**Background**

We supply a large maker of radio-controlled model kits, who renegotiates our prices every year. Their small model helicopters need a servo to work the tail, and their 1/12 cars need one for the steering. Both can use the same mini digital servo with a coreless motor. It is a mid-priced product: cost matters, but a slow or loose tail servo comes back as a return.

**Goals**

- 0.245 N m at stall and 0.07 s/60° without load, both at 6 V
- A pull of 2.5 kg on a 10 mm horn
- 0.07 N m held for minutes, as in a long hover
- Commanded travel of at least 60° each way
- No more than 1.5° of play at the horn
- An owner can change damaged gears with a small screwdriver

**Constraints**

- 20,000 a year.
- No more than 30 g with a 150 mm lead.
- The mounting brackets leave 35.5 × 15.5 mm for the body. It may reach 23 mm below the mounting face, and 15 mm above it with its output.
- Four mounting points, 43 × 7.5 mm apart, take the usual rubber bushes: 4.2 mm holes, open to the ends by 2.3 mm slots.
- The output stands on the centreline, 13.5 mm from the nearer pair of mounting points. The lead leaves at that end, below the brackets.
- Horns have the standard 25-tooth spline, 5.9 mm across, and a 2.6 mm screw.
- Three-pin JR plug at 2.54 mm pitch; 4.8 to 6 V; about 6 W at stall.
- Pulses at 50 to 333 Hz, with neutral at 1,520 µs.
- Vibration and fine dust are normal. Water sealing is not asked for.

**Design reasoning**

Positions x run from the middle of the body toward the motor. Heights are from the top of the metal band unless stated.

## Torque and speed leave a narrow ratio

1. **Load cases.** Stall on a 10 mm horn is 0.245 / 0.010 = 24.5 N sideways, together with the full torque. The speed is 60 / 0.07 = 857°/s, or 143 rpm.

2. **Motor and 136:1.** A bought coreless motor, 12 × 13 mm, gives 2.5 mN m at stall and 22,000 rpm free at 6 V.
   - At 136:1 and 95 % per mesh, stall needs 0.245 / (136 × 0.81) = 2.2 mN m.
   - Full speed needs 143 × 136 = 19,450 rpm, which leaves (1 − 19.45/22) × 2.5 = 0.29 mN m for drag.
   - At 115:1 stall would need 2.6 mN m; at 155:1 the motor would have to exceed its free speed.

## Four meshes in a 15 mm body

3. **Four steps.** With the last step at 2:1, three meshes would leave 8.2:1 for each of the others. A ten-tooth pinion then needs an 82-tooth wheel, 16.4 mm across even at module 0.2. That is wider than the case.

4. **Shared axes.** Separate axes in one row would put the motor at x = 22.6, past the end wall at 17.5. So the first and third gears share a pin at x = 1, and the second runs directly above the motor at x = 8.2. The output is at x = −8. The second gear is a bell over a tower that carries its pin, so the motor pinion has room underneath.

5. **Teeth.** The steps are 10:62, 9:38, 10:26 and 12:24, at modules 0.2, 0.3, 0.4 and 0.5. Tooth forces at stall are about 2, 9, 25 and 41 N on faces of 0.8, 1.5, 2.8 and 3.3 mm. Force over face and module stays between 13 and 25 N/mm². Root stress in the last two meshes is estimated at 60 to 70 MPa, still to be tested.

6. **Last centres of 9 mm.** At 8 mm, the third gear's 5.45 mm radius would leave 2.55 mm for an output shaft of 3 mm radius. At 9 mm it clears the shaft's shoulder by 0.27 mm.

7. **Plastic gears.** The last two gears hold about 1 cm³; in steel at these sizes they would add 6 g and break the mass limit. They are PA6-GF30 for strength. So is the second gear, whose pinion works in the third mesh: acetal yields at about 65 MPa, which would leave it no reserve at stall. Its wear on the first gear's teeth has to be tested. The first gear is unfilled acetal, which suits its fine teeth and greased running. At the motor's full torque its pinion bears about 60 × 20 / 22 × 2.5 / 2.2 = 62 MPa. That leaves hardly any reserve cold, and at 60 °C acetal yields at about 50 MPa. So the first gear must change to a stronger plastic, such as PEEK, before release, and then be tested at stall with the motor hot. The motor pinion is brass.

## Pins and bearings that hold the mesh

8. **Pins held at both ends.** The third gear's two tooth forces add up on its 1.2 mm pin: 41 + 25 = 66 N. Held in deck and top case, the pin sees about 114 N mm, or 670 MPa. Held in the deck alone it would see 374 N mm, or 2,200 MPa. Both pins are hardened steel. They end 0.6 mm short of their upper seats' floors, so the top case always stands on the deck.

9. **Output bearings.** An MR106 sits under the spline and an MR74 inside the output gear, 7.95 mm apart. Horn pull and tooth force together can load either one with about 50 N, each in its own worst direction. The MR74 sits on a hollow post of the deck, which bends at 51 × 3 / 9.3 = 16 MPa.

10. **Stops.** A lug on the output meets ribs in the top case at ±95°. At stall that is 0.245 / 0.0057 = 43 N on about 2 mm², or 20 MPa. Commands end at 68°, so no command drives the lug into the ribs.

## Sensing through the post

11. **Potentiometer.** It hangs under the deck, and its shaft passes through the post into a D socket in the output gear. A magnetic sensor would not wear, but the board lies almost 16 mm below the output gear, so it would need a second board. The output itself is measured, so gear play does not shift the reading. The track's life under a tail servo's constant small corrections has to be tested.

## Getting heat out of the motor

12. **Aluminium band.** At 0.07 N m the motor takes about 0.25 A through 6 Ω, or 0.4 W. A nylon middle section would hold that heat in. The motor is bonded into a cradle of the extruded band, with 0.2 mm a side for adhesive.

13. **Board and wires.** The board lies under motor and potentiometer, soldered to the motor's terminals and set by a stay of the deck. Its H-bridge takes 4 A peak, against 1 A at stall and 2 A on reversal. The flat three-core lead passes a squeezed grommet. Three potentiometer wires, 23 to 33 mm long, let the board lie beside the case for soldering and then fold in.

## Making

- **Top case, deck, cover:** PA6-GF30 mouldings with 0.6° draft. Pin seats are cored at 1.0 and reamed to 1.2 mm in jigs, each within 0.02 mm of its place.
- **Gears:** moulded; the three that run on pins have reamed bores. The output gear is fed on its axis so that it has no weld line, and the gate is drilled out.
- **Band:** extruded 6063-T6, sawn, milled at both ends, anodised.
- **Motor pinion:** parted off drawn brass pinion wire.
- **Grommet:** moulded TPE. **Label and pad:** die cut.
- **Control board:** two-layer FR4, 0.8 mm thick, with its parts on top and test pads underneath, none of them in the model yet.
- **Bought:** motor, potentiometer, bearings, pins, screws, lead and plug.

## Assembly and service

1. Bond the pinion to the motor shaft.
2. Screw the potentiometer under the deck, slide the first gear in sideways and push in both pins.
3. Set the deck on the band. Bond the motor in from below; a key lets it in one way only.
4. Solder the wires beside the case, fit the grommet, fold the board in and solder the motor's terminals.
5. Add the second gear, the output gear with its bearing, and the third gear, all greased. The potentiometer is first set to mid-travel.
6. Lower the top case, with its bearing, over spline, pins and pegs.
7. Stick the foam pad in the cover, where the board squeezes it. Fit the cover and drive four 1.6 × 20 screws from below. Set neutral, test, label.

For service, the same four screws free the top case, and the pins pull out.

## Check against the brief

- **0.245 N m:** to be tested; the motor has 2.5 mN m for 2.2 needed, but the first gear's acetal pinion has hardly any reserve cold and none hot, so its material must change first.
- **0.07 s/60°:** to be tested; it depends on drag staying below 0.29 mN m.
- **2.5 kg on a 10 mm horn:** to be tested; the bearings' ratings must cover 50 N.
- **0.07 N m held:** to be tested for heat.
- **Travel:** met, 68° each way for 60° asked.
- **Play:** to be tested; estimated at 1°, about half of it tooth backlash.
- **Gear change:** three gears lift out. Taking out the first with the motor in place is to be tested. The motor pinion is bonded on, so for that one the target is missed. Question to the buyer: may it stay out of the owner's gear set, since changing it means a new motor and band?
- **Mass:** 26 g by summing the parts, with about 80 mm of lead drawn. The other 70 mm add at most 3 × 70 × 0.95 × 0.009 = 1.8 g, as if solid copper, which leaves 2 g for the board's parts and adhesive; met, to be confirmed by weighing.
- **Room:** met for the body, which is 35.1 × 15 mm where it meets the brackets and reaches 20.4 mm below the mounting face and 13.1 mm above. The lead's soft grommet stands 5.6 mm out below the brackets, so passing it through them is to be tested.
- **Mounting, output position, spline, plug:** met, with 4.2 mm holes and 2.3 mm slots at 43 × 7.5 mm, the output at 21.5 − 8 = 13.5 mm, 25 teeth 5.9 mm across with a pilot for the 2.6 mm screw, and three JR contacts at 2.54 mm.
- **6 W at stall:** met, 6 V × 1 A.
- **Supply range, pulse rates and neutral at 1,520 µs:** to be tested.
- **Vibration and dust:** to be tested. The bearings are open and the shaft has 0.2 to 0.5 mm of gap round it. If dust gets in, the upper bearing must be a shielded one, 3 mm wide, in a deeper seat.
- **Price:** not costed; tools, parts and assembly have to be priced at 20,000 a year.

Weak spots, all open:

- There is no slip clutch, so a crash breaks gears. The buyer has to say whether that may be the owner's repair; if not, the output needs a clutch.
- A stall puts 6 W into an 8.5 g motor, which heats by well over 1 °C a second. Left alone, that can burn a hand or start a fire, so the controller cuts a lasting stall back to 0.4 A, which covers the 0.25 A that holds 0.07 N m and 0.29 / 2.5 = 0.12 A for drag. It knows a stall by the potentiometer, which stands still while the motor gets more than 0.4 × 6 = 2.4 V, and then lowers the drive to that. A heat test must set the delay and show that the remaining 0.4² × 6 = 1 W is safe. Until it has, it holds up the release.
- Bearing seats and pegs need ±0.01 to ±0.02 mm straight from the mould, closer than ordinary moulding. First shots must prove it.

design.py (build123d, millimetres) builds the pieces and their assembly, and ends with product, the parts list, where each made piece names the folder of its shop programs. Its other words: bodies: what moves as one, the first standing still; joins: how the copies of a body hold; joints: a tree, each at 0 in the pose drawn; stops: copies that meet at the end of a range; couples: gears, screws, belts and cables; cables: drawn only; order: each copy with the way it comes from, and how far; show: about six seconds of the product at work; stands: false if it is held, hung or bolted down; mounted: what a wall, door or bench holds; part_of: the larger machine; yearly: how many are made in a year; spec: the ratings, loads, sizes and flows of such a product; drives: what moves each axis; tools: tool points with their payload; tolerances: datums, sizes and fits that matter, by piece. Part 1 of 2:

FILE: design.py
"""Mini digital coreless servo: 35 x 15 x 29.2 mm, 26 g, 0.245 N m and 0.07 s/60 deg at 6 V."""

from collections import namedtuple
from functools import cache
from math import acos, copysign, cos, hypot, pi, radians, sin, tan

from build123d import *


# Case
LENGTH, WIDTH, CORNER_R = 35, 15, 1
COVER_H, BAND_H = 4.3, 11
BAND_TOP = COVER_H + BAND_H
WALL = 0.9  # of the mouldings
DRAFT = 0.6
MOUTH_L, MOUTH_W, MOUTH_R = LENGTH - 2 * WALL, WIDTH - 2 * WALL, 1.6  # register of top case and band
SPIGOT_PLAY = 0.15
SEAM = 0.1  # the top case stands on the deck, this far clear of the band
DOWEL_X, DOWEL_Y, DOWEL_D, DOWEL_H, DOWEL_PLAY, DOWEL_BOSS = 15.6, 2.9, 1.4, 2, 0.02, 3  # two pegs of the deck set the top case
SCREW_PITCH_X, SCREW_PITCH_Y = 30.4, 10.4
SCREW_D, SCREW_HOLE, SCREW_PILOT, SCREW_BOSS = 1.6, 1.9, 1.35, 3.4
CASE_SCREW_L, POT_SCREW_L, HEAD_D, HEAD_H = 20, 6, 3, 1.33

# Gear train, 136 : 1. Profile shifts, tip and root diameters of pinion and wheel
# At stall the roots of the last two meshes bear 60 to 70 MPa. Teeth and bores leave the output 1 degree of play.
Mesh = namedtuple("Mesh", "module pinion wheel shifts tips roots backlash")
MESH_1 = Mesh(0.2, 10, 62, (0.4, -0.4), (2.5, 12.64), (1.6, 11.74), 0.04)
MESH_2 = Mesh(0.3, 9, 38, (0.4, 0.14), (3.46, 12.06), (2.18, 10.78), 0.04)
MESH_3 = Mesh(0.4, 10, 26, (0.25, -0.25), (4.88, 10.9), (3.27, 9.32), 0.03)
MESH_4 = Mesh(0.5, 12, 24, (0.1, -0.1), (6.96, 12.64), (5.08, 10.8), 0.03)
PRESSURE_ANGLE = 20
OUTPUT_X = -8
MIDDLE_X = OUTPUT_X + MESH_4.module * (MESH_4.pinion + MESH_4.wheel) / 2
MOTOR_X = MIDDLE_X + MESH_1.module * (MESH_1.pinion + MESH_1.wheel) / 2
CENTRES = 0.04  # diameter of the zone in which each gear centre lies
TRAVEL = 95  # each way from neutral to the hard stops

# Levels of the gear train above the band
DECK_T = 0.8
PINION_Z, PINION_FACE, PINION_BORE = 0.95, 1.3, 1.02
GEAR_1_Z, WHEEL_1_FACE, HUB_D, HUB_H = 1, 0.8, 2.1, 0.1
GEAR_2_Z, WHEEL_2_FACE = 2.05, 1.5
GEAR_3_Z, WHEEL_3_FACE = 3.8, 2.8
OUTPUT_Z, OUTPUT_FACE, OUTPUT_PLAY = 2.8, 4.3, 0.15
GEARS_TOP, END_PLAY, TIP_ROOM, TOOTH_CHAMFER = 10.15, 0.2, 0.3, 0.15
PIN_D, PIN_BORE, BORE_LEAD = 1.2, 1.22, 0.3  # the gears' bores and the pins' seats are reamed
CORED, DRILL_POINT = 1, 0.3
MIDDLE_PIN_Z, MIDDLE_PIN_L = -2.3, 14  # both pins end well short of their upper seats' floors, so the top case stands on the deck
FAR_PIN_Z, FAR_PIN_L = 3.7, 8
DRUM_D, DRUM_BORE, DRUM_WEB = 6.9, 5.3, 1

# Ball bearings MR106 and MR74: bore, outside, width, land of the inner ring
Bearing = namedtuple("Bearing", "bore outside width land")
UPPER, LOWER = Bearing(6, 10, 2.5, 7), Bearing(4, 7, 2, 4.9)
UPPER_Z = 10.5
RING_GRIP, RING_PLAY = 0.04, 0.01  # the outer rings are pressed into full seats, the inner rings slide on

# Top case, heights above the band
TAB_SPAN, TAB_W, TAB_Z, TAB_T, TAB_CORNER_R, TAB_EDGE_R = 48.8, 14.6, 5.1, 2, 0.3, 0.2
MOUNT_PITCH_X, MOUNT_PITCH_Y, MOUNT_D, MOUNT_SLOT = 43, 7.5, 4.2, 2.3
EAVE_NEAR, RIDGE_X, RIDGE_Z, EAVE_FAR = 6.7, -7.5, 12.9, 8.2
CROWN_Z, BOSS_D, BOSS_SLOPE = 13.4, 13.3, 15
EDGE_R, FOOT_R, EAVE_R, RIDGE_R = 0.35, 0.4, 0.2, 2
RING_D, RING_Z = 11.3, 13.9
PLATFORM_X, PLATFORM_L, PLATFORM_W, PLATFORM_R = 6.2, 15.8, 11.4, (1, 1.8)
PLATFORM_SLOPES = (5, 14, 9)  # toward the output, toward the far end, at the sides
NECK_X, NECK_L, NECK_W, NECK_R = -2.4, 4, 8.4, 0.7
LABEL_X, LABEL_L, LABEL_W, LABEL_R, LABEL_T = 6.4, 13.6, 10, 1.2, 0.2
CEILING_Z, VAULT_Z, TOP_BOSS_D, TOP_BOSS_Z = 10.8, 12.3, 4.3, GEARS_TOP + END_PLAY
SCREW_PILOT_TOP, SHAFT_HOLE = 6.7, 6.3
STOP_R, STOP_Z, STOP_T = 5.15, 7.55, 1.8

# Output: 25-tooth servo spline, 5.9 across, with a pilot for the 2.6 mm horn screw
SPLINE_TEETH, SPLINE_D, SPLINE_ROOT, SPLINE_TOP, SPLINE_CROWN_R = 25, 5.9, 5.3, 18.2, 0.8
HORN_PILOT, HORN_PILOT_DEPTH, HORN_PILOT_POINT = 2.2, 7.5, 0.65
SHOULDER_D, LUG_W, LUG_R, LUG_H = 6.5, 2, 6.2, 2.5
SOCKET_PLAY, SOCKET_LEAD, RIB_R, RIB_GRIP, RIB_PITCH = 0.04, 0.4, 0.25, 0.05, 1.1  # D socket for the potentiometer, sizes a side

# Deck
TOWER_D, TOWER_Z, WINDOW_Z, WINDOW_BACK = 4.85, 3.5, 2.5, 0.75
PIN_BOSS_D, FAR_BOSS_D, FAR_BOSS_Z, POST_D = 3.2, 2.8, 6.05, 4.8
NOSE_CORED, NOSE_SEAT_H = 3.1, 1
KEY_D, KEY_H = 1.1, 0.6
STAY_X, STAY_Y, STAY_D, STAY_TIP, STAY_TIP_L = -10.6, 4.6, 1.9, 1.25, 0.9

# Band
BAND_WALL, REGISTER_DEPTH, LEAD_IN = 1.2, 0.8, 0.2
CRADLE_D, CRADLE_GAP, CHANNEL_D, CHANNEL_GAP = 12.4, 6.4, 2.2, 1.7
RELIEF_W, RELIEF_DEPTH = 5, 4.5

# Bottom cover
RECESS, RECESS_H = 4.1, 0.8
FLOOR, HEAD_SEAT_Z, HEAD_SEAT_D = 0.8, 1.4, 3.2

# Coreless motor
MOTOR_D, MOTOR_L, NOSE_D, NOSE_H, NOSE_PLAY, MOTOR_SHAFT = 12, 13, 3.2, 0.8, 0.01, 1
KEY_Y, KEY_HOLE = -3.6, 1.2
CAP_D, CAP_H, TERMINAL_PITCH, TERMINAL_D = 10.6, 0.4, 7.6, 0.8

# Potentiometer, levels from the band's top
POT_D, POT_Z, POT_H, POT_EAR_T, POT_EAR_R, POT_EAR_ANGLES = 8, -6.4, 5.4, 0.8, 6, (180, -30)
POT_BUSH_D, POT_BUSH_TOP, POT_BUSH_HOLE = 3, 0.8, 3.12
POT_SHAFT, POT_FLAT, POT_SHAFT_TOP, POT_GRIP = 2, 0.5, 8.2, 1.3
POT_LUG_PITCH, POT_LUG_Y, POT_LUG_L = 1.8, 2.8, 1.2

# Board and its pad
BOARD_L, BOARD_W, BOARD_T, BOARD_R = 24.6, 12.6, 0.8, 1
BOARD_TOP = BAND_TOP - MOTOR_L
BOARD_Z = BOARD_TOP - BOARD_T
LEAD_X, LEAD_PITCH, LEAD_HOLE = -10.9, 1.8, 0.8
SENSE_X, SENSE_Y, SENSE_PITCH, SENSE_HOLE = -7, 4.6, 1.6, 0.6
TERMINAL_HOLE, STAY_HOLE = 1, 1.4
FOLD_X, FOLD_Y, FOLD_Z, FOLD_R = -3.3, 1.8, 5.6, 2.8
PAD_X, PAD_L, PAD_W, PAD_R, PAD_T = 7, 10, 5, 1, 1
REST_PLAY = 0.25

# Grommet and lead
LEAD_Z, WIRE_D, SENSE_WIRE_D = 5, 1.1, 0.6
FLANGE_W, FLANGE_H, FLANGE_T = 7.2, 4, 1.3
BOOT_L, BOOT_ROOT, BOOT_TIP = 4.3, (5.6, 3.2), (4.3, 2.1)
NOTCH_W, NOTCH_H, GROMMET_SQUEEZE = 5, 2.8, 0.4  # the squeeze closes the notch and grips the lead
COLLAR_W, COLLAR_H, COLLAR_T = 6.2, 4, 0.9
# JR servo plug: three contacts at 2.54, keyed by two bevels
PLUG_L, PLUG_W, PLUG_H, PLUG_PITCH, PLUG_ENTRY = 14, 7.9, 2.7, 2.54, 3
PLUG_X, PLUG_Y = 9, 9.5
LEAD_BEND_R, LOOP_X = 5, 13

UP = (Align.CENTER, Align.CENTER, Align.MIN)
DOWN = (Align.CENTER, Align.CENTER, Align.MAX)
SCREWS = [(i * SCREW_PITCH_X / 2, j * SCREW_PITCH_Y / 2) for i in (-1, 1) for j in (-1, 1)]
PIN_SEATS = [(MIDDLE_X, MIDDLE_PIN_Z, GEAR_1_Z), (MOTOR_X, FAR_PIN_Z, FAR_BOSS_Z)]
DOWELS = [(i * DOWEL_X, DOWEL_Y) for i in (-1, 1)]
POT_EARS = [(POT_EAR_R * cos(radians(a)), POT_EAR_R * sin(radians(a))) for a in POT_EAR_ANGLES]


def lean(height, angle=DRAFT):
    return height * tan(radians(angle))


def level(z, x=0):
    return Plane(origin=(x, 0, z))


def polar(r, angle):
    return (r * cos(angle), r * sin(angle))


def teeth(mesh, wheel, facing=0):
    """Involute outline of a mesh's pinion, with a tooth at the angle facing, or of its wheel, with a gap there. The roots are fully round."""
    m, count = mesh.module, mesh.wheel if wheel else mesh.pinion
    alpha, pitch = radians(PRESSURE_ANGLE), 2 * pi / count
    base, tip, root = m * count / 2 * cos(alpha), mesh.tips[wheel] / 2, mesh.roots[wheel] / 2
    thickness = m * (pi / 2 + 2 * mesh.shifts[wheel] * tan(alpha)) - mesh.backlash / 2

    def slope(radius):
        return acos(min(1, base / radius))

    def half(radius):
        return thickness / (m * count) + tan(alpha) - alpha - tan(slope(radius)) + slope(radius)

    foot = root
    for _ in range(20):  # the flanks end where the root's round is tangent to them
        gap = pitch / 2 - half(foot)
        foot = (foot + root * cos(slope(foot) + gap) / (cos(slope(foot)) - sin(gap))) / 2
    flank = [base * hypot(1, tan(slope(foot)) * (1 - k / 4) + tan(slope(tip)) * k / 4) for k in range(5)]
    with BuildLine() as tooth:
        for side in (-1, 1):
            if foot < base:
                Line(*[polar(f, side * half(f)) for f in (foot, base)])
            for stretch in (flank[:3], flank[2:]):
                ThreePointArc(*[polar(f, side * half(f)) for f in stretch])
        ThreePointArc(polar(tip, -half(tip)), (tip, 0), polar(tip, half(tip)))
        ThreePointArc(polar(foot, half(foot)), polar(root, pitch / 2), polar(foot, pitch - half(foot)))
    with BuildSketch() as outline:
        make_face([e.rotate(Axis.Z, facing + (k + 0.5 * wheel) * 360 / count) for k in range(count) for e in tooth.edges()])
    return outline.sketch


def moulded_pinion(mesh, root, end, facing=0):
    """A mesh's pinion, from its wheel at the height root to its free end, where the tips are chamfered to slide into mesh."""
    r, way = mesh.tips[0] / 2, 1 if end > root else -1
    with BuildPart() as pinion:
        extrude(level(root) * teeth(mesh, False, facing), amount=end - root, dir=(0, 0, 1))
        with BuildSketch(Plane.XZ):
            Polygon((r - TOOTH_CHAMFER, end), (r + TOOTH_CHAMFER, end), (r + TOOTH_CHAMFER, end - 2 * way * TOOTH_CHAMFER), align=None)
        revolve(axis=Axis.Z, mode=Mode.SUBTRACT)
    return pinion.part


def peg(d, height):
    """A locating peg that stands on z = 0, with a lead-in at its tip."""
    with BuildPart() as pin:
        Cylinder(d / 2, height, align=UP)
        chamfer(pin.edges().sort_by(Axis.Z)[-1], 0.3, 0.15)
    return pin.part


def corner_squares(reach, r):
    """Four squares that reach in past the case screws by reach, and out beyond the case."""
    with BuildSketch() as squares:
        with GridLocations(SCREW_PITCH_X + 2 * (5 - reach), SCREW_PITCH_Y + 2 * (5 - reach), 2, 2):
            RectangleRounded(10, 10, r)
    return squares.sketch


def platform(z, inset=0):
    """The label platform's outline at the height z."""
    near, far, side = (lean(CROWN_Z - z, a) - inset for a in PLATFORM_SLOPES)
    with BuildSketch(level(z, PLATFORM_X + (far - near) / 2)) as outline:
        Rectangle(PLATFORM_L + near + far, PLATFORM_W + 2 * side)
        fillet(outline.vertices().group_by(Axis.X)[0], PLATFORM_R[0])
        fillet(outline.vertices().group_by(Axis.X)[-1], PLATFORM_R[1] - inset / 2)
    return outline.sketch


def gable(drop=0, top=RIDGE_Z):
    """The top case seen from the side, with its roof lowered by drop and cut off at top."""
    with BuildSketch(Plane.XZ) as side:
        Polygon((-LENGTH / 2, 0), (LENGTH / 2, 0), (LENGTH / 2 + lean(EAVE_FAR), EAVE_FAR - drop), (RIDGE_X, RIDGE_Z - drop),
                (-LENGTH / 2 - lean(EAVE_NEAR), EAVE_NEAR - 1.2 * drop), align=None)
        Rectangle(2 * LENGTH, 2 * top, mode=Mode.INTERSECT)
    return side.sketch


def blended(base, raised):
    """Stands raised on the roof of base, with a blend round its foot."""
    with BuildPart() as both:
        add([base, raised])
        fillet(new_edges(base, raised, combined=both.part), FOOT_R)
    return both.part


@cache
def top_case_skin():
    with BuildPart() as body:
        with BuildSketch(Plane.YZ):
            Trapezoid(WIDTH, RING_Z, 90 - DRAFT, align=(Align.CENTER, Align.MIN))
        extrude(amount=LENGTH, both=True)
        extrude(gable(), amount=WIDTH, both=True, mode=Mode.INTERSECT)
        fillet([e for e in body.edges() if abs(e.tangent_at().Z) > 0.99], CORNER_R)
        fillet(body.edges().sort_by(Axis.Z)[-1], RIDGE_R)
        fillet([e for e in body.edges() if e.bounding_box().min.Z > TAB_Z and abs(e.center().X - RIDGE_X) + abs(e.center().Y) > RIDGE_R], EAVE_R)
    with BuildPart() as boss:
        with Locations((OUTPUT_X, 0, EAVE_NEAR)):
            Cone(BOSS_D / 2 + lean(CROWN_Z - EAVE_NEAR, BOSS_SLOPE), BOSS_D / 2, CROWN_Z - EAVE_NEAR, align=UP)
        fillet(boss.edges().sort_by(Axis.Z)[-1], EDGE_R)
        Box(LENGTH, WIDTH - WALL, 2 * RING_Z, mode=Mode.INTERSECT)
        with BuildSketch(level(CROWN_Z, OUTPUT_X)):
            Circle(RING_D / 2)
        extrude(amount=RING_Z - CROWN_Z, taper=5)
        fillet(boss.edges().sort_by(Axis.Z)[-1], EAVE_R)
    with BuildPart() as table:
        loft([platform(TAB_Z + TAB_T), platform(CROWN_Z)])
        fillet(table.edges().group_by(Axis.Z)[-1], EDGE_R)
    with BuildPart() as neck:
        with BuildSketch(level(CROWN_Z, NECK_X)):
            Rectangle(NECK_L, NECK_W + 1.4 * NECK_R)
            with GridLocations(0, NECK_W + 2 * NECK_R, 1, 2):
                Circle(NECK_R, mode=Mode.SUBTRACT)
        extrude(amount=EAVE_FAR - CROWN_Z)
        fillet(neck.edges().group_by(Axis.Z)[-1].filter_by(GeomType.CIRCLE), EDGE_R)
    with BuildPart() as tabs:
        with BuildSketch(level(TAB_Z)):
            RectangleRounded(TAB_SPAN, TAB_W, CORNER_R)
        extrude(amount=TAB_T, taper=1)
        with BuildSketch(level(TAB_Z)):
            with GridLocations(MOUNT_PITCH_X, MOUNT_PITCH_Y, 2, 2):
                Circle(MOUNT_D / 2)
            with GridLocations(MOUNT_PITCH_X + MOUNT_D, MOUNT_PITCH_Y, 2, 2):
                Rectangle(MOUNT_D, MOUNT_SLOT)
        extrude(amount=TAB_T, mode=Mode.SUBTRACT)
        upright = [e for e in tabs.edges() if abs(e.tangent_at().Z) > 0.99]
        fillet([e for e in upright if abs(abs(abs(e.center().Y) - MOUNT_PITCH_Y / 2) - MOUNT_SLOT / 2) < 0.01], TAB_CORNER_R)
        fillet(tabs.edges().group_by(Axis.Z)[-1], TAB_EDGE_R)
    with BuildPart() as skin:
        add(blended(body.part, boss.part))
        add(blended(body.part, table.part))
        add([neck.part, tabs.part])
    return skin.part


@cache
def top_case_room():
    """The gear chamber, with the seats of bearing, pins and pegs, and the screw pilots."""
    with BuildPart() as room:
        extrude(gable(WALL, CEILING_Z), amount=WIDTH, both=True)
        with Locations((OUTPUT_X, 0, TAB_Z + TAB_T - WALL)):
            Cone(BOSS_D / 2 + lean(CROWN_Z - TAB_Z - TAB_T + WALL, BOSS_SLOPE) - 1.1, BOSS_D / 2 + lean(CROWN_Z - CEILING_Z, BOSS_SLOPE) - 1.1,
                 CEILING_Z - TAB_Z - TAB_T + WALL, align=UP)
        loft([platform(TAB_Z, WALL), platform(VAULT_Z, WALL)])
        with Locations((MIDDLE_X, 0, 0)):  # room for the third wheel at the top of its end play
            Cylinder(MESH_3.tips[1] / 2 + TIP_ROOM, TOP_BOSS_Z + 0.1, align=UP)
        with BuildSketch():
            RectangleRounded(MOUTH_L, MOUTH_W, MOUTH_R)
        extrude(amount=RING_Z, taper=DRAFT, mode=Mode.INTERSECT)
        for corner in corner_squares(SCREW_BOSS / 2, SCREW_BOSS / 2).faces():  # screw bosses, which also clamp the deck
            extrude(level(DECK_T) * corner, amount=RING_Z, taper=-DRAFT, mode=Mode.SUBTRACT)
        for x, y in DOWELS:  # bosses for the deck's pegs, joined to the end walls and the screw bosses
            with BuildSketch(level(DECK_T)):
                with Locations((x + copysign(1, x), y + 1)):
                    RectangleRounded(DOWEL_BOSS + 2, DOWEL_BOSS + 2, DOWEL_BOSS / 2)
            extrude(amount=RING_Z, taper=-DRAFT, mode=Mode.SUBTRACT)
        with Locations((MIDDLE_X, 0, TOP_BOSS_Z), (MOTOR_X, 0, TOP_BOSS_Z)):
            Cone(TOP_BOSS_D / 2, TOP_BOSS_D / 2 + lean(3), 3, align=UP, mode=Mode.SUBTRACT)
        with Locations((MIDDLE_X, 0, CEILING_Z)):  # rib through both bosses
            Box(LENGTH / 2, 0.8, 3, align=(Align.MIN, Align.CENTER, Align.MIN), mode=Mode.SUBTRACT)
        for way in (-1, 1):  # hard stops
            with BuildSketch(level(STOP_Z, OUTPUT_X).rotated((0, 0, 180 + way * TRAVEL))):
                with Locations((STOP_R + 1.5, way * (LUG_W + STOP_T) / 2)):
                    Rectangle(3, STOP_T)
            extrude(amount=CROWN_Z - STOP_Z, mode=Mode.SUBTRACT)
        with Locations((MIDDLE_X, 0, TOP_BOSS_Z), (MOTOR_X, 0, TOP_BOSS_Z)):
            Cylinder(CORED / 2, VAULT_Z - TOP_BOSS_Z, align=UP)
            Cone(PIN_D / 2 + 0.2, CORED / 2, BORE_LEAD, align=UP)
        hole = DOWEL_D + DOWEL_PLAY
        with BuildSketch(level(DECK_T)):  # a round hole beside the output, a slot at the far end
            with Locations(DOWELS[0]):
                Circle(hole / 2)
            with Locations(DOWELS[1]):
                SlotOverall(hole + 0.3, hole)
        extrude(amount=DOWEL_H + 0.4)
        with Locations([(x, y, DECK_T) for x, y in DOWELS]):
            Cone(hole / 2 + 0.2, hole / 2 - 0.05, 0.35, align=UP)
            Cone(hole / 2 - 0.02, hole / 2 - 0.1, SCREW_PILOT_TOP - 2 * DECK_T, align=UP)  # cored on, against sink
        with Locations([(x, y, DECK_T) for x, y in SCREWS]):
            Cylinder(SCREW_PILOT / 2, SCREW_PILOT_TOP - DECK_T, align=UP)
            Cone(SCREW_HOLE / 2, SCREW_PILOT / 2, 0.4, align=UP)
        seat, floor = (UPPER.outside - RING_GRIP) / 2, UPPER_Z + UPPER.width
        with Locations((OUTPUT_X, 0, CEILING_Z - 0.1)):  # the bearing's seat and its lead-in
            Cylinder(seat, floor - CEILING_Z + 0.1, align=UP)
            Cone(seat + 0.2, seat, 0.4, align=UP)
        with Locations((OUTPUT_X, 0, floor)):  # the seat's floor bears on the outer ring only
            Cone(seat - 0.6, seat - 0.7, 0.1, align=UP)
    return room.part


@cache
def top_case_moulding():
    """The top case as it leaves the mould, with the pins' seats cored small."""
    with BuildPart() as case:
        add(top_case_skin())
        add(top_case_room(), mode=Mode.SUBTRACT)
        split(bisect_by=level(SEAM))
        with Locations((OUTPUT_X, 0, RING_Z)):
            Hole(SHAFT_HOLE / 2, RING_Z - UPPER_Z)
        with BuildSketch(level(CROWN_Z, LABEL_X)):
            RectangleRounded(LABEL_L + 0.2, LABEL_W + 0.2, LABEL_R + 0.1)
        extrude(amount=-LABEL_T, mode=Mode.SUBTRACT)
    return case.part


@cache
def make_top_case():
    with BuildPart() as case:
        add(top_case_moulding())
        with Locations((MIDDLE_X, 0, VAULT_Z), (MOTOR_X, 0, VAULT_Z)):  # the pins' seats, reamed
            Cylinder(PIN_D / 2, VAULT_Z - TOP_BOSS_Z, align=DOWN, mode=Mode.SUBTRACT)
            Cone(CORED / 2, 0, DRILL_POINT, align=UP, mode=Mode.SUBTRACT)
    return case.part


def band_profile():
    """The extruded section: a motor cradle that is open toward the far end, and four screw channels."""
    with BuildSketch() as section:
        RectangleRounded(LENGTH, WIDTH, CORNER_R)
        Rectangle(LENGTH - 2 * BAND_WALL, WIDTH - 2 * BAND_WALL, mode=Mode.SUBTRACT)
        with Locations((MOTOR_X, 0)):
            Circle(CRADLE_D / 2 + BAND_WALL)
            Rectangle(LENGTH / 2 - MOTOR_X - CORNER_R, WIDTH - BAND_WALL, align=(Align.MIN, Align.CENTER))
            Circle(CRADLE_D / 2, mode=Mode.SUBTRACT)
            Rectangle(LENGTH / 2 - MOTOR_X - BAND_WALL, CRADLE_GAP, align=(Align.MIN, Align.CENTER), mode=Mode.SUBTRACT)
        with Locations([(x, y) for x, y in SCREWS if x < 0]):
            RectangleRounded(CHANNEL_D + 2.1, CHANNEL_D + 1.8, 0.8)
        with Locations(SCREWS):
            Circle(CHANNEL_D / 2, mode=Mode.SUBTRACT)
        with GridLocations(LENGTH - 2 * BAND_WALL - CHANNEL_GAP, 0, 2, 1):
            Rectangle(CHANNEL_GAP, SCREW_PITCH_Y, mode=Mode.SUBTRACT)
        fillet([v for v in section.vertices() if abs(abs(v.Y) - WIDTH / 2 + BAND_WALL) < 0.01 and abs(v.X) < SCREW_PITCH_X / 2 - 1], 0.4)
        fillet([v for v in section.vertices() if abs(abs(v.Y) - CRADLE_GAP / 2) < 0.01 and v.X > 0], 0.4)
    return section.sketch


@cache
def make_middle_case():
    with BuildPart() as band:
        extrude(band_profile(), amount=BAND_H)
        with BuildSketch(level(0), level(BAND_H - REGISTER_DEPTH)):
            RectangleRounded(MOUTH_L, MOUTH_W, MOUTH_R)
        extrude(amount=REGISTER_DEPTH, mode=Mode.SUBTRACT)
        for face in (level(0), Plane.XY.offset(BAND_H).reverse()):  # lead-ins
            with BuildSketch(face):
                RectangleRounded(MOUTH_L + 2 * LEAD_IN, MOUTH_W + 2 * LEAD_IN, MOUTH_R + LEAD_IN)
            extrude(amount=LEAD_IN, taper=45, mode=Mode.SUBTRACT)
        with Locations((MIDDLE_X + 1, 0, BAND_H)):  # room for the middle pin's boss
            Box(6, RELIEF_W, RELIEF_DEPTH, align=DOWN, mode=Mode.SUBTRACT)
        with Locations((-LENGTH / 2, 0, 0)):  # grommet notch
            Box(4 * BAND_WALL, NOTCH_W, LEAD_Z + NOTCH_H / 2 - COVER_H, align=UP, mode=Mode.SUBTRACT)
    return band.part


@cache
def make_bottom_cover():
    reach = RECESS - (LENGTH - SCREW_PITCH_X) / 2
    with BuildPart() as room:
        with BuildSketch(level(COVER_H)):
            RectangleRounded(MOUTH_L, MOUTH_W, MOUTH_R)
        extrude(amount=FLOOR - COVER_H, taper=DRAFT)
        fillet(room.edges().group_by(Axis.Z)[0], 0.3)
        extrude(corner_squares(reach + FLOOR, reach + FLOOR), amount=HEAD_SEAT_Z + FLOOR, mode=Mode.SUBTRACT)
        extrude(corner_squares(reach + 0.1, reach), amount=COVER_H, mode=Mode.SUBTRACT)
    with BuildPart() as spigots:
        extrude(level(COVER_H) * corner_squares(reach + 0.1, reach), amount=REGISTER_DEPTH - 0.15)
        with BuildSketch(level(COVER_H)):
            RectangleRounded(MOUTH_L - SPIGOT_PLAY, MOUTH_W - SPIGOT_PLAY, MOUTH_R)
        extrude(amount=REGISTER_DEPTH, taper=3, mode=Mode.INTERSECT)
        extrude(corner_squares(SCREW_HOLE / 2 + 0.05, SCREW_HOLE / 2), amount=2 * COVER_H, mode=Mode.SUBTRACT)
    with BuildPart() as cover:
        with BuildSketch(level(COVER_H)):
            RectangleRounded(LENGTH, WIDTH, CORNER_R)
        extrude(amount=-COVER_H, taper=DRAFT)
        fillet(cover.edges().group_by(Axis.Z)[0], 0.25)
        extrude(corner_squares(reach, reach), amount=RECESS_H, mode=Mode.SUBTRACT)
        add(room.part, mode=Mode.SUBTRACT)
        add(spigots.part)
        with Locations(SCREWS):
            Cylinder(SCREW_HOLE / 2, COVER_H, align=UP, mode=Mode.SUBTRACT)
            Cylinder(HEAD_SEAT_D / 2, HEAD_SEAT_Z, align=UP, mode=Mode.SUBTRACT)
        with Locations((-LENGTH / 2, 0, LEAD_Z)):  # grommet notch
            Box(4 * WALL, NOTCH_W, NOTCH_H, mode=Mode.SUBTRACT)
        with BuildSketch(level(FLOOR)):  # rests under the board's long edges
            with GridLocations(BOARD_L / 2, MOUTH_W - 0.8, 2, 2):
                Rectangle(0.8, 1)
        extrude(amount=BOARD_Z - FLOOR - REST_PLAY)
    return cover.part


def pinion_room():
    """The seat of the motor's nose as cored, and the pinion's room under the far pin."""
    with BuildPart() as room:
        with BuildSketch(Plane.XZ.shift_origin((MOTOR_X, 0, 0))):
            r = NOSE_CORED / 2
            Polygon((0, 0), (r + 0.15, 0), (r, 0.15), (r, DECK_T), (r - lean(WINDOW_Z - DECK_T, 2.5), WINDOW_Z), (0, WINDOW_Z), align=None)
        revolve(axis=Axis((MOTOR_X, 0, 0), (0, 0, 1)))
    return room.part


@cache
def deck_moulding():
    """The deck as it leaves the mould, with its seats cored small."""
    with BuildPart() as deck:
        with BuildSketch(level(-REGISTER_DEPTH)):
            RectangleRounded(MOUTH_L - SPIGOT_PLAY, MOUTH_W - SPIGOT_PLAY, MOUTH_R)
        extrude(amount=REGISTER_DEPTH + DECK_T)
        chamfer(deck.edges().group_by(Axis.Z)[0] + deck.edges().group_by(Axis.Z)[-1], 0.15)
        with BuildSketch():  # cored round the motor; solid under the bearing post
            with Locations((MOTOR_X, 0)):
                Rectangle(MOUTH_L / 2 - WALL - MOTOR_X, MOUTH_W - 2 * WALL, align=(Align.MIN, Align.CENTER))
            add(corner_squares(SCREW_BOSS / 2 + 0.1, SCREW_BOSS / 2), mode=Mode.SUBTRACT)
            with Locations((MOTOR_X, 0)):
                Circle(CRADLE_D / 2)
                Rectangle(MOTOR_D / 2, WIDTH)
        extrude(amount=-REGISTER_DEPTH, mode=Mode.SUBTRACT)
        extrude(corner_squares(SCREW_HOLE / 2, SCREW_HOLE / 2), amount=DECK_T, both=True, mode=Mode.SUBTRACT)
        with BuildSketch(level(0, MIDDLE_X)):  # the middle pin's boss, flatted for the motor
            Circle(PIN_BOSS_D / 2)
            with Locations((MOTOR_X - MIDDLE_X, 0)):
                Circle(MOTOR_D / 2 + 0.1, mode=Mode.SUBTRACT)
        extrude(amount=MIDDLE_PIN_Z - DRILL_POINT - DECK_T, taper=DRAFT)
        with Locations((MIDDLE_X, 0, 0)):
            Cylinder(PIN_BOSS_D / 2, GEAR_1_Z, align=UP)
        with BuildSketch(level(DECK_T, MOTOR_X)):  # tower for the far pin, open toward the first wheel
            Circle(TOWER_D / 2)
            split(bisect_by=Plane.YZ.offset(-WINDOW_BACK))
        extrude(amount=TOWER_Z - DECK_T, taper=DRAFT)
        with Locations((MOTOR_X, 0, WINDOW_Z)):
            Cone(FAR_BOSS_D / 2 + lean(FAR_BOSS_Z - WINDOW_Z), FAR_BOSS_D / 2, FAR_BOSS_Z - WINDOW_Z, align=UP)
        add(pinion_room(), mode=Mode.SUBTRACT)
        with Locations((MOTOR_X, KEY_Y, 0)):  # this key lets the motor in one way only
            add(peg(KEY_D, KEY_H), rotation=(180, 0, 0))
        with Locations([(x, y, DECK_T) for x, y in DOWELS]):
            add(peg(DOWEL_D, DOWEL_H))
        stay = MOTOR_L - REGISTER_DEPTH
        with Locations((STAY_X, STAY_Y, -MOTOR_L)):  # this stay sets and bears the board's cable end
            Cone(STAY_D / 2, STAY_D / 2 + lean(stay), stay, align=UP)
            add(peg(STAY_TIP, STAY_TIP_L), rotation=(180, 0, 0))
        for x, floor, mouth in PIN_SEATS:
            with Locations((x, 0, mouth)):
                CounterSinkHole(CORED / 2, PIN_D / 2 + 0.15, mouth - floor, 90)
        with BuildSketch(Plane.XZ.shift_origin((OUTPUT_X, 0, 0))):  # post for the lower bearing
            top, r = OUTPUT_Z + LOWER.width - 0.1, (LOWER.bore - RING_PLAY) / 2
            Polygon((0, DECK_T), (POST_D / 2 + lean(OUTPUT_Z), DECK_T), (POST_D / 2, OUTPUT_Z), (r, OUTPUT_Z), (r, top - 0.3),
                    (r - 0.15, top), (0, top), align=None)
        revolve(axis=Axis((OUTPUT_X, 0, 0), (0, 0, 1)))
        with Locations((OUTPUT_X, 0, -REGISTER_DEPTH)):
            Cylinder(POT_BUSH_HOLE / 2, REGISTER_DEPTH + POT_BUSH_TOP + 0.4, align=UP, mode=Mode.SUBTRACT)
            Cone(POT_SHAFT / 2 + 0.22, POT_SHAFT / 2 + 0.15, REGISTER_DEPTH + top, align=UP, mode=Mode.SUBTRACT)
        boss = -REGISTER_DEPTH - POT_Z - POT_EAR_T
        with Locations([(OUTPUT_X + x, y, POT_Z + POT_EAR_T) for x, y in POT_EARS]):
            Cone(PIN_BOSS_D / 2, PIN_BOSS_D / 2 + lean(boss), boss, align=UP)
            Cylinder(SCREW_PILOT / 2, POT_SCREW_L - POT_EAR_T + 0.6, align=UP, mode=Mode.SUBTRACT)
            Cone(SCREW_PILOT / 2 + 0.2, SCREW_PILOT / 2, BORE_LEAD, align=UP, mode=Mode.SUBTRACT)
    return deck.part


@cache
def make_gear_deck():
    with BuildPart() as deck:
        add(deck_moulding())
        for x, floor, mouth in PIN_SEATS:  # push fits: the pins are shut in by the top case, and pull out for a change of gears
            with Locations((x, 0, floor)):
                Cylinder(PIN_D / 2, mouth - floor, align=UP, mode=Mode.SUBTRACT)
                Cone(0, CORED / 2, DRILL_POINT, align=DOWN, mode=Mode.SUBTRACT)
        with Locations((MOTOR_X, 0, 0)):  # the seat of the motor's nose is reamed with them
            Cylinder(NOSE_D / 2, NOSE_SEAT_H, align=UP, mode=Mode.SUBTRACT)
    return deck.part


def pin_bore(foot, top):
    """A gear's bore, with a lead-in at each end."""
    r = PIN_BORE / 2
    with BuildPart() as bore:
        with BuildSketch(Plane.XZ):
            Polygon((0, foot), (r + 0.12, foot), (r, foot + BORE_LEAD), (r, top - BORE_LEAD), (r + 0.12, top), (0, top), align=None)
        revolve(axis=Axis.Z)
    return bore.part


@cache
def make_first_gear():
    height = GEAR_3_Z - GEAR_1_Z
    with BuildPart() as gear:
        extrude(teeth(MESH_1, True), amount=WHEEL_1_FACE)
        add(moulded_pinion(MESH_2, WHEEL_1_FACE, height - HUB_H))
        Cylinder(HUB_D / 2, height, align=UP)  # the third gear rides on this hub, clear of the teeth
        add(pin_bore(0, height), mode=Mode.SUBTRACT)
    return gear.part


@cache
def make_second_gear():
    web, height = FAR_BOSS_Z - GEAR_2_Z, GEARS_TOP - GEAR_2_Z
    with BuildPart() as gear:
        extrude(teeth(MESH_2, True, 180), amount=WHEEL_2_FACE)
        Cone(DRUM_D / 2, DRUM_D / 2 - lean(web + DRUM_WEB, 1), web + DRUM_WEB, align=UP)
        Cone(DRUM_BORE / 2, DRUM_BORE / 2 - lean(web, 1), web, align=UP, mode=Mode.SUBTRACT)
        add(moulded_pinion(MESH_3, web + DRUM_WEB, height, 180))
        add(pin_bore(web, height), mode=Mode.SUBTRACT)
    return gear.part


@cache
def make_third_gear():
    height = GEARS_TOP - GEAR_3_Z
    with BuildPart() as gear:
        add(moulded_pinion(MESH_4, height - WHEEL_3_FACE, 0, 180))
        extrude(level(height - WHEEL_3_FACE) * teeth(MESH_3, True), amount=WHEEL_3_FACE)
        add(pin_bore(0, height), mode=Mode.SUBTRACT)
    return gear.part


def flatted(play):
    """The D section of the potentiometer's shaft. At mid-travel its flat faces the cable end, as the stop lug does."""
    with BuildSketch() as section:
        Circle(POT_SHAFT / 2 + play)
        split(bisect_by=Plane.YZ.offset(-POT_FLAT - play))
    return section.sketch


@cache
def make_output_gear():
    shoulder, top = UPPER_Z - OUTPUT_PLAY - OUTPUT_Z, SPLINE_TOP - OUTPUT_Z
    journal, pitch = UPPER_Z + UPPER.width - OUTPUT_Z, 2 * pi / SPLINE_TEETH
    shaft, seat = (UPPER.bore - RING_PLAY) / 2, (LOWER.outside - RING_GRIP) / 2
    with BuildPart() as crown:  # the spline's rounded end leads the horn on
        Cylinder(SPLINE_D / 2 + 0.05, top, align=UP)
        fillet(crown.edges().sort_by(Axis.Z)[-1], SPLINE_CROWN_R)
    with BuildPart() as spline:
        with BuildSketch(level(journal)):
            Polygon(*[polar(d / 2, (k + turn) * pitch) for k in range(SPLINE_TEETH)
                      for d, turn in ((SPLINE_ROOT, -0.42), (SPLINE_D, -0.13), (SPLINE_D, 0.13), (SPLINE_ROOT, 0.42))], align=None)
        extrude(amount=top - journal)
        add(crown.part, mode=Mode.INTERSECT)
    with BuildPart() as gear:
        extrude(teeth(MESH_4, True), amount=OUTPUT_FACE)
        with BuildSketch(Plane.XZ):
            Polygon((0, OUTPUT_FACE), (SHOULDER_D / 2 + lean(shoulder - OUTPUT_FACE), OUTPUT_FACE), (SHOULDER_D / 2, shoulder), (shaft, shoulder),
                    (shaft, journal), (shaft - 0.15, journal + 0.4), (0, journal + 0.4), align=None)
        revolve(axis=Axis.Z)
        add(spline.part)
        with BuildSketch():  # stop lug, on the side that never meshes
            Rectangle(LUG_R, LUG_W, align=(Align.MAX, Align.CENTER))
        extrude(amount=OUTPUT_FACE + LUG_H)
        Cylinder(seat, LOWER.width, align=UP, mode=Mode.SUBTRACT)
        Cone(seat + 0.15, seat, BORE_LEAD, align=UP, mode=Mode.SUBTRACT)
        mouth, grip = LOWER.width + 0.25, POT_SHAFT_TOP - OUTPUT_Z - POT_GRIP
        with Locations((0, 0, LOWER.width)):  # the seat's floor bears on the outer ring only
            Cone(seat - 0.45, seat - 0.7, mouth - LOWER.width, align=UP, mode=Mode.SUBTRACT)
        extrude(flatted(SOCKET_PLAY), amount=grip + POT_GRIP + 0.5, mode=Mode.SUBTRACT)
        extrude(level(mouth) * flatted(SOCKET_PLAY + SOCKET_LEAD), amount=2 * SOCKET_LEAD, taper=30, mode=Mode.SUBTRACT)
        on_flat, on_round = RIB_GRIP - POT_FLAT - RIB_R, POT_SHAFT / 2 - RIB_GRIP + RIB_R
        with Locations((on_flat, -RIB_PITCH / 2, grip), (on_flat, RIB_PITCH / 2, grip), (on_round, 0, grip)):  # the flat drives; three ramped ribs take up its play
            Cylinder(RIB_R, POT_GRIP + 0.6, align=UP)
            Cone(RIB_R / 2, RIB_R, 0.8, align=DOWN)
        with Locations((0, 0, top)):
            CounterSinkHole(HORN_PILOT / 2, HORN_PILOT / 2 + 0.2, HORN_PILOT_DEPTH, 90)
        with Locations((0, 0, top - HORN_PILOT_DEPTH)):
            Cone(0, HORN_PILOT / 2, HORN_PILOT_POINT, align=DOWN, mode=Mode.SUBTRACT)
    return gear.part


@cache
def make_motor_pinion():
    with BuildPart() as pinion:
        extrude(teeth(MESH_1, False), amount=PINION_FACE)
        Hole(PINION_BORE / 2)
    return pinion.part


@cache
def make_grommet():
    """Along x, with the case's end face at x = 0; the neck is drawn at its free size."""
    with BuildPart() as grommet:
        with BuildSketch(Plane.YZ):
            RectangleRounded(FLANGE_W, FLANGE_H, 0.6)
        extrude(amount=-FLANGE_T)
        fillet(grommet.edges().group_by(Axis.X)[0], 0.35)
        with BuildSketch(Plane.YZ.offset(-FLANGE_T)):
            RectangleRounded(*BOOT_ROOT, 0.25)
        with BuildSketch(Plane.YZ.offset(-FLANGE_T - BOOT_L)):
            RectangleRounded(*BOOT_TIP, 0.25)
        loft()
        with BuildSketch(Plane.YZ):
            RectangleRounded(NOTCH_W + GROMMET_SQUEEZE, NOTCH_H + GROMMET_SQUEEZE, 0.15)
        extrude(amount=BAND_WALL)
        with BuildSketch(Plane.YZ.offset(BAND_WALL)):
            RectangleRounded(COLLAR_W, COLLAR_H, 0.5)
        extrude(amount=COLLAR_T)
        with BuildSketch(Plane.YZ):
            SlotOverall(3 * WIRE_D, WIRE_D)
        extrude(amount=2 * BOOT_L, both=True, mode=Mode.SUBTRACT)
    return grommet.part


def make_label():
    with BuildPart() as label:
        with BuildSketch():
            RectangleRounded(LABEL_L, LABEL_W, LABEL_R)
        extrude(amount=LABEL_T)
    return label.part


def make_board_pad():
    """Drawn at its free thickness: the board squeezes it by 30 %."""
    with BuildPart() as pad:
        with BuildSketch():
            RectangleRounded(PAD_L, PAD_W, PAD_R)
        extrude(amount=PAD_T)
    return pad.part


def make_control_board():
    with BuildPart() as board:
        with BuildSketch():
            RectangleRounded(BOARD_L, BOARD_W, BOARD_R)
            for at, grid, d in (((LEAD_X, 0), (0, LEAD_PITCH, 1, 3), LEAD_HOLE), ((SENSE_X, SENSE_Y), (SENSE_PITCH, 0, 3, 1), SENSE_HOLE),
                                ((MOTOR_X, 0), (0, TERMINAL_PITCH, 1, 2), TERMINAL_HOLE), ((STAY_X, STAY_Y), (0, 0, 1, 1), STAY_HOLE)):
                with Locations(at), GridLocations(*grid):
                    Circle(d / 2, mode=Mode.SUBTRACT)
        extrude(amount=BOARD_T)
    return board.part


def make_motor_can():
    """Steel can, inner magnet and brush cap; the front face lies on z = 0."""
    with BuildPart() as can:
        Cylinder(MOTOR_D / 2, MOTOR_L - CAP_H, align=DOWN)
        chamfer(can.edges().filter_by(GeomType.CIRCLE), 0.3)
        Cylinder(CAP_D / 2, MOTOR_L, align=DOWN)  # the plastic cap keeps the steel off the board's copper
        Cylinder((NOSE_D - NOSE_PLAY) / 2, NOSE_H, align=UP)
        chamfer(can.edges().sort_by(Axis.Z)[-1], 0.1)
        with Locations((0, KEY_Y, 0)):  # locating hole, beside the plus terminal
            Cylinder(KEY_HOLE / 2, KEY_H + 0.2, align=DOWN, mode=Mode.SUBTRACT)
        with BuildSketch(Plane.XZ):  # bearing bore, brush room, and the gap in which the winding turns
            Polygon((0, NOSE_H), (0, -12), (5.3, -12), (5.3, -0.8), (4.4, -0.8), (4.4, -9.2), (0.52, -9.2), (0.52, NOSE_H), align=None)
        revolve(axis=Axis.Z, mode=Mode.SUBTRACT)
        with Locations((0, 0, -MOTOR_L)), GridLocations(0, TERMINAL_PITCH, 1, 2):
            Cylinder(TERMINAL_D / 2, BOARD_T + 0.3, align=DOWN)
    return can.part


def make_motor_rotor():
    """Shaft, commutator and the hollow, ironless winding."""
    shaft, top = MOTOR_SHAFT / 2, PINION_Z + PINION_FACE
    with BuildPart() as rotor:
        with BuildSketch(Plane.XZ):
            Polygon((0, top), (0, -11.9), (0.9, -11.9), (0.9, -10.2), (5.1, -10.2), (5.1, -1.2), (4.6, -1.2), (4.6, -9.4), (shaft, -9.4),
                    (shaft, top - 0.1), (shaft - 0.1, top), align=None)
        revolve(axis=Axis.Z)
    return rotor.part


def make_potentiometer_body():
    """The band's top lies on z = 0."""
    with BuildPart() as pot:
        with Locations((0, 0, POT_Z)):
            Cylinder(POT_D / 2, POT_H, align=UP)
            Cylinder(POT_BUSH_D / 2, POT_BUSH_TOP - POT_Z, align=UP)
        chamfer(pot.edges().sort_by(Axis.Z)[-1], 0.2)
        with BuildSketch(level(POT_Z)):
            for ear in POT_EARS:
                SlotCenterPoint(Vector(ear) / 2, ear, PIN_BOSS_D)
            with Locations(POT_EARS):
                Circle(SCREW_HOLE / 2, mode=Mode.SUBTRACT)
        extrude(amount=POT_EAR_T)
        with Locations((0, POT_LUG_Y, POT_Z)), GridLocations(POT_LUG_PITCH, 0, 3, 1):
            Box(0.9, 0.3, POT_LUG_L, align=DOWN)
        with Locations((0, 0, POT_BUSH_TOP)):
            Hole(POT_SHAFT / 2 + 0.02, POT_BUSH_TOP - POT_Z - 1)
    return pot.part


def make_potentiometer_shaft():
    with BuildPart() as shaft:
        with Locations((0, 0, POT_Z + 1.05)):
            Cylinder(POT_SHAFT / 2, POT_SHAFT_TOP - POT_Z - 1.05, align=UP)
        with Locations((-POT_FLAT, 0, OUTPUT_Z + LOWER.width)):
            Box(POT_SHAFT, 2 * POT_SHAFT, POT_SHAFT_TOP, align=(Align.MAX, Align.CENTER, Align.MIN), mode=Mode.SUBTRACT)
        chamfer(shaft.edges().group_by(Axis.Z)[-1], 0.2)
    return shaft.part


def make_inner_ring(size):
    with BuildPart() as ring:
        Cylinder(size.land / 2, size.width, align=UP)
        Hole(size.bore / 2)
        chamfer(ring.edges().filter_by(GeomType.CIRCLE).group_by(SortBy.RADIUS)[0], 0.1)
    return ring.part


def make_outer_ring(size):
    with BuildPart() as ring:
        Cylinder(size.outside / 2, size.width, align=UP)
        chamfer(ring.edges().filter_by(GeomType.CIRCLE), 0.1)
        Hole(size.land / 2 + 0.03)
        with Locations((0, 0, 0), (0, 0, size.width)):
            Cylinder(size.outside / 2 - 0.5, 0.6, mode=Mode.SUBTRACT)
    return ring.part


def make_pin(length):
    with BuildPart() as pin:
        Cylinder(PIN_D / 2, length, align=UP)
        chamfer(pin.edges().filter_by(GeomType.CIRCLE), 0.12)
    return pin.part


def make_screw(length):
    """Pan-head screw with a cross recess; it forms its own thread in the nylon, which locks it."""
    with BuildPart() as screw:
        Cylinder(HEAD_D / 2, HEAD_H, align=UP)
        fillet(screw.edges().sort_by(Axis.Z)[-1], 0.55)
        with BuildSketch(Plane.XZ):
            Polygon((0, 0), (0, -length), (0.15, -length), (SCREW_D / 2, 0.8 * SCREW_D - length), (SCREW_D / 2, 0), align=None)
        revolve(axis=Axis.Z)
        with BuildSketch(Plane.XZ, Plane.YZ):
            Polygon((-0.85, HEAD_H), (-0.25, 0.4), (0.25, 0.4), (0.85, HEAD_H), align=None)
        extrude(amount=0.2, both=True, mode=Mode.SUBTRACT)
    return screw.part


def make_plug():
    """The wires enter at x = 0, the contacts face -x."""
    with BuildPart() as plug:
        Box(PLUG_L, PLUG_W, PLUG_H, align=(Align.MAX, Align.CENTER, Align.MIN))
        chamfer(plug.edges().filter_by(Axis.X).group_by(Axis.Z)[0], 0.7)
        for x, size in ((0, (2 * PLUG_ENTRY, 1.7, 1.7)), (-PLUG_L, (12, 1, 1))):
            with Locations((x, 0, PLUG_H / 2)), GridLocations(0, PLUG_PITCH, 1, 3):
                Box(*size, mode=Mode.SUBTRACT)
        with Locations((-PLUG_L / 2, 0, PLUG_H)), GridLocations(0, PLUG_PITCH, 1, 3):  # latch windows
            Box(3, 1.5, 0.8, mode=Mode.SUBTRACT)
    return plug.part


def on_band(x, z, y=0, turn=(0, 0, 0)):
    return Location((x, y, BAND_TOP + z), turn)

if __name__ == "__main__":
    case_screw, pot_screw = make_screw(CASE_SCREW_L), make_screw(POT_SCREW_L)
    assembly = Compound(children=[
        Location((0, 0, COVER_H)) * make_middle_case(),  # Middle case-1
        on_band(0, 0) * make_top_case(),  # Top case-1
        Location() * make_bottom_cover(),  # Bottom cover-1
        on_band(0, 0) * make_gear_deck(),  # Gear deck-1
        on_band(LABEL_X, CROWN_Z - LABEL_T) * make_label(),  # Label-1
        Location((-LENGTH / 2, 0, LEAD_Z)) * make_grommet(),  # Grommet-1
        Location((0, 0, BOARD_Z)) * make_control_board(),  # Control board-1
        Location((PAD_X, 0, FLOOR)) * make_board_pad(),  # Board pad-1
        on_band(MOTOR_X, 0) * make_motor_can(),  # Motor can-1
        on_band(MOTOR_X, 0) * make_motor_rotor(),  # Motor rotor-1
        on_band(MOTOR_X, PINION_Z, turn=(0, 0, 180)) * make_motor_pinion(),  # Motor pinion-1
        on_band(MIDDLE_X, GEAR_1_Z) * make_first_gear(),  # First gear-1
        on_band(MOTOR_X, GEAR_2_Z) * make_second_gear(),  # Second gear-1
        on_band(MIDDLE_X, GEAR_3_Z) * make_third_gear(),  # Third gear-1
        on_band(OUTPUT_X, OUTPUT_Z) * make_output_gear(),  # Output gear-1
        on_band(MIDDLE_X, MIDDLE_PIN_Z) * make_pin(MIDDLE_PIN_L),  # Middle pin-1
        on_band(MOTOR_X, FAR_PIN_Z) * make_pin(FAR_PIN_L),  # Far pin-1
        on_band(OUTPUT_X, UPPER_Z) * make_inner_ring(UPPER),  # Upper bearing inner ring-1
        on_band(OUTPUT_X, UPPER_Z) * make_outer_ring(UPPER),  # Upper bearing outer ring-1
        on_band(OUTPUT_X, OUTPUT_Z) * make_inner_ring(LOWER),  # Lower bearing inner ring-1
        on_band(OUTPUT_X, OUTPUT_Z) * make_outer_ring(LOWER),  # Lower bearing outer ring-1
        on_band(OUTPUT_X, 0) * make_potentiometer_body(),  # Potentiometer body-1
        on_band(OUTPUT_X, 0) * make_potentiometer_shaft(),  # Potentiometer shaft-1
        *[on_band(OUTPUT_X + x, POT_Z, y, (180, 0, 0)) * pot_screw for x, y in POT_EARS],  # Potentiometer screw
        *[Location((x, y, HEAD_SEAT_Z), (180, 0, 0)) * case_screw for x, y in SCREWS],  # Case screw
        Location((PLUG_X, PLUG_Y + PLUG_H / 2, PLUG_W / 2), (90, 0, 0)) * make_plug(),  # Plug-1
    ])


def lead_wire(k, finish):
    """One core of the flat lead, k = -1, 0 or 1: from its hole in the board through the grommet, then twisted on edge, to its contact."""
    side, boot_x, r = k * WIRE_D, -LENGTH / 2 - FLANGE_T - BOOT_L, LEAD_BEND_R
    lying = 1.5 * WIRE_D - side
    return {"d": WIRE_D, "finish": finish, "through": [["case", at, way] for at, way in (
        ([LEAD_X, k * LEAD_PITCH, BOARD_TOP], [-0.5, 0, 1]),
        ([-LENGTH / 2 + BAND_WALL + COLLAR_T, side, LEAD_Z], [-1, 0, 0]),
        ([boot_x, side, LEAD_Z], [-1, 0, 0]),
        ([boot_x - r + 0.7 * side, r, LEAD_Z - 0.7 * side - 0.5], [0, 1, -0.15]),
        ([boot_x, 2 * r, LEAD_Z - side - 1.5], [1, 0.2, -0.12]),
        ([OUTPUT_X, PLUG_Y + r, lying], [1, 0.3, 0]),
        ([LOOP_X, PLUG_Y + 2 * r, lying], [1, 0, 0]),
        ([LOOP_X + r, PLUG_Y + r, lying + 1], [0, -1, 0.15]),
        ([LOOP_X, PLUG_Y, PLUG_W / 2 - 1.6 * side], [-1, 0, 0.15 * -k]),
        ([PLUG_X - PLUG_ENTRY, PLUG_Y, PLUG_W / 2 - k * PLUG_PITCH], [-1, 0, 0]))]}


def sense_wire(k, finish):
    """From a lug of the potentiometer to its hole in the board: 23 to 33 long, so that the board can lie beside the case, and folded in over the parts."""
    r = FOLD_R - k * (SENSE_WIRE_D + 0.1)
    return {"d": SENSE_WIRE_D, "finish": finish, "through": [["case", at, way] for at, way in (
        ([OUTPUT_X + k * POT_LUG_PITCH, POT_LUG_Y, BAND_TOP + POT_Z - POT_LUG_L], [0, 0, -1]),
        ([OUTPUT_X + 0.5 + 1.5 * k, POT_LUG_Y - 2.1, FOLD_Z], [0.5 - 0.3 * k, -1, 0]),
        ([FOLD_X - r, -FOLD_Y, FOLD_Z], [0.2, -1, 0]),
        ([FOLD_X, -FOLD_Y - r, FOLD_Z - 0.2], [1, 0, 0]),
        ([FOLD_X + r, -FOLD_Y, FOLD_Z - 0.4], [0, 1, 0]),
        ([FOLD_X + r, FOLD_Y, FOLD_Z - 0.6], [0, 1, 0]),
        ([FOLD_X, FOLD_Y + r, FOLD_Z - 0.8 - 0.3 * k], [-1, 0, 0]),
        ([SENSE_X + k * SENSE_PITCH, SENSE_Y, BOARD_TOP], [0, 0, -1]))]}


def hinge(name, x, z, **more):
    return {"name": name, "type": "hinge", "on": "case", "moves": name, "at": [x, 0, BAND_TOP + z], "axis": [0, 0, 1], **more}


def couple(follows, drive, mesh, *between):
    return {"follows": follows, "drive": drive, "ratio": -mesh.wheel / mesh.pinion, "between": list(between)}


MOTOR = "coreless DC motor 12 x 13, shaft 1 with a knurled end, 6 V, 22000 rpm, 2.5 mN m and 1 A at stall"
POT = "servo potentiometer 5k linear, 220 deg, D shaft 2"
MR106, MR74 = "ball bearing MR106, open, greased, 6 x 10 x 2.5", "ball bearing MR74, open, greased, 4 x 7 x 2"
# About 0.1 g of grease in all goes on the teeth, the pins and the thrust faces as each gear is put in.
GREASED = {"grease": "PAO and lithium gear grease with PTFE, NLGI 1, safe on plastics, -40 to 120 C"}
# Bands of the moulded fits, and a point on each of their faces
FINE, CLOSE, USUAL = [-0.01, 0.01], [-0.02, 0.02], [-0.05, 0.05]
ON_POST, ON_PEGS = [OUTPUT_X, (LOWER.bore - RING_PLAY) / 2, OUTPUT_Z + 1], [[x, y - DOWEL_D / 2, DECK_T + 1] for x, y in DOWELS]
IN_SEAT, IN_WHEEL = [OUTPUT_X, (UPPER.outside - RING_GRIP) / 2, UPPER_Z + 1.5], [0, (LOWER.outside - RING_GRIP) / 2, 1]
IN_SOCKET = [0, POT_SHAFT / 2 + SOCKET_PLAY, POT_SHAFT_TOP - OUTPUT_Z - POT_GRIP / 2]
ABOVE, BELOW = {"from": [0, 0, 1], "travel": 25}, {"from": [0, 0, -1], "travel": 25}

product = {
    "name": "Mini digital coreless servo",
    "yearly": 20000,
    "pieces": {
        "Middle case": {"folder": "middle_case", "material": "aluminium 6063-T6", "finish": "#e8981e anodised aluminium"},
        "Top case": {"folder": "top_case", "material": "PA6-GF30", "finish": "#1b1e27 plastic"},
        "Bottom cover": {"folder": "bottom_cover", "material": "PA6-GF30", "finish": "#1b1e27 plastic"},
        "Gear deck": {"folder": "gear_deck", "material": "PA6-GF30", "finish": "#1b1e27 plastic"},
        "Label": {"folder": "label", "material": "PET", "finish": "#c0283c plastic"},
        "Grommet": {"folder": "grommet", "material": "TPE", "finish": "black rubber"},
        "Control board": {"folder": "control_board", "material": "FR4", "finish": "green plastic"},
        "Board pad": {"folder": "board_pad", "material": "foam", "finish": "dark grey foam"},
        "Motor pinion": {"folder": "motor_pinion", "material": "brass C360", "finish": "brass"},
        "First gear": {"folder": "first_gear", "material": "acetal (POM)", "finish": "#efece2 plastic", **GREASED},
        "Second gear": {"folder": "second_gear", "material": "PA6-GF30", "finish": "#1b1e27 plastic", **GREASED},
        "Third gear": {"folder": "third_gear", "material": "PA6-GF30", "finish": "#1b1e27 plastic", **GREASED},
        "Output gear": {"folder": "output_gear", "material": "PA6-GF30", "finish": "#1b1e27 plastic", **GREASED},
        "Motor can": {"bought": MOTOR, "material": "steel, nickel plated", "finish": "nickel", "grams": 7.4},
        "Motor rotor": {"bought": MOTOR, "material": "copper winding on a stainless steel shaft", "finish": "copper", "grams": 1.1},
        "Potentiometer body": {"bought": POT, "material": "PBT", "finish": "dark grey plastic", "grams": 0.6},
        "Potentiometer shaft": {"bought": POT, "material": "stainless steel", "finish": "steel", "grams": 0.3},
        "Upper bearing inner ring": {"bought": MR106, "material": "bearing steel 100Cr6", "finish": "steel", "grams": 0.2},
        "Upper bearing outer ring": {"bought": MR106, "material": "bearing steel 100Cr6", "finish": "steel", "grams": 0.4},
        "Lower bearing inner ring": {"bought": MR74, "material": "bearing steel 100Cr6", "finish": "steel", "grams": 0.09},
        "Lower bearing outer ring": {"bought": MR74, "material": "bearing steel 100Cr6", "finish": "steel", "grams": 0.16},
        "Middle pin": {"bought": f"hardened and ground dowel pin {PIN_D} x {MIDDLE_PIN_L}", "material": "bearing steel 100Cr6", "finish": "steel", "grams": 0.12},
        "Far pin": {"bought": f"hardened and ground dowel pin {PIN_D} x {FAR_PIN_L}", "material": "bearing steel 100Cr6", "finish": "steel", "grams": 0.07},
        "Case screw": {"bought": f"TAPPING {SCREW_D}x{CASE_SCREW_L}"},
        "Potentiometer screw": {"bought": f"TAPPING {SCREW_D}x{POT_SCREW_L}"},
        "Plug": {"bought": "JR servo plug, 3 contacts at 2.54, 3 A", "material": "PBT", "finish": "black plastic", "grams": 0.5},
    },
    "bodies": {
        "case": ["Middle case-1"],
        "output": ["Output gear-1", "Upper bearing inner ring-1", "Lower bearing outer ring-1", "Potentiometer shaft-1"],
        "third gear": ["Third gear-1"],
        "second gear": ["Second gear-1"],
        "first gear": ["First gear-1"],
        "rotor": ["Motor rotor-1", "Motor pinion-1"],
    },
    "joins": [
        ["Motor can-1", "Middle case-1", "glue"],
        ["Motor can-1", "Control board-1", "solder"],
        # The pinion slides over the shaft's knurl and is locked by retaining compound: nothing strains its thin rim or thrusts on the rotor.
        ["Motor pinion-1", "Motor rotor-1", "glue"],
        # Each bearing is pressed in by its outer ring, on the bench; its inner ring slides on, so no force goes through the balls.
        ["Upper bearing outer ring-1", "Top case-1", "press"],
        ["Lower bearing outer ring-1", "Output gear-1", "press"],
        ["Label-1", "Top case-1", "glue"],
        ["Board pad-1", "Bottom cover-1", "glue"],
    ],
    "joints": [
        hinge("output", OUTPUT_X, UPPER_Z, range=[-TRAVEL, TRAVEL]),
        hinge("third gear", MIDDLE_X, GEAR_3_Z),
        hinge("second gear", MOTOR_X, FAR_BOSS_Z),
        hinge("first gear", MIDDLE_X, GEAR_1_Z),
        hinge("rotor", MOTOR_X, 0),
    ],
    "stops": [{"joint": "output", "at": end, "between": ["Output gear-1", "Top case-1"]} for end in (-TRAVEL, TRAVEL)],
    "couples": [
        couple("third gear", "output", MESH_4, "Third gear-1", "Output gear-1"),
        couple("second gear", "third gear", MESH_3, "Second gear-1", "Third gear-1"),
        couple("first gear", "second gear", MESH_2, "First gear-1", "Second gear-1"),
        couple("rotor", "first gear", MESH_1, "Motor pinion-1", "First gear-1"),
    ],
    "drives": [{"joint": "output", "by": ["Motor can-1", "Motor rotor-1"], "rated": 0.082, "peak": 0.245, "speed": 857, "brake": False}],
    "tools": [{"on": "Output gear-1", "at": [OUTPUT_X, 0, BAND_TOP + SPLINE_TOP], "payload_kg": 2.5}],
    # Rails: +6V, 4.8 to 6 V from the receiver by the red core, 1 A at stall and 2 A on reversal, back by the brown core;
    #        +3V3 from the regulator U3, 10 mA, for the controller U1, the bridge's logic and the potentiometer.
    # Motor: H-bridge U2 (4 A peak), by the two terminals soldered through the board. U1 cuts a lasting stall back to 0.4 A.
    # Potentiometer: three wires to J2, its wiper to U1's converter. Command pulse: orange core to J1 and U1's timer.
    # There is no brake, fan or stop button: without supply the output is free.
    "cables": [
        lead_wire(-1, "orange plastic"), lead_wire(0, "red plastic"), lead_wire(1, "brown plastic"),
        sense_wire(-1, "red plastic"), sense_wire(0, "white plastic"), sense_wire(1, "black plastic"),
    ],
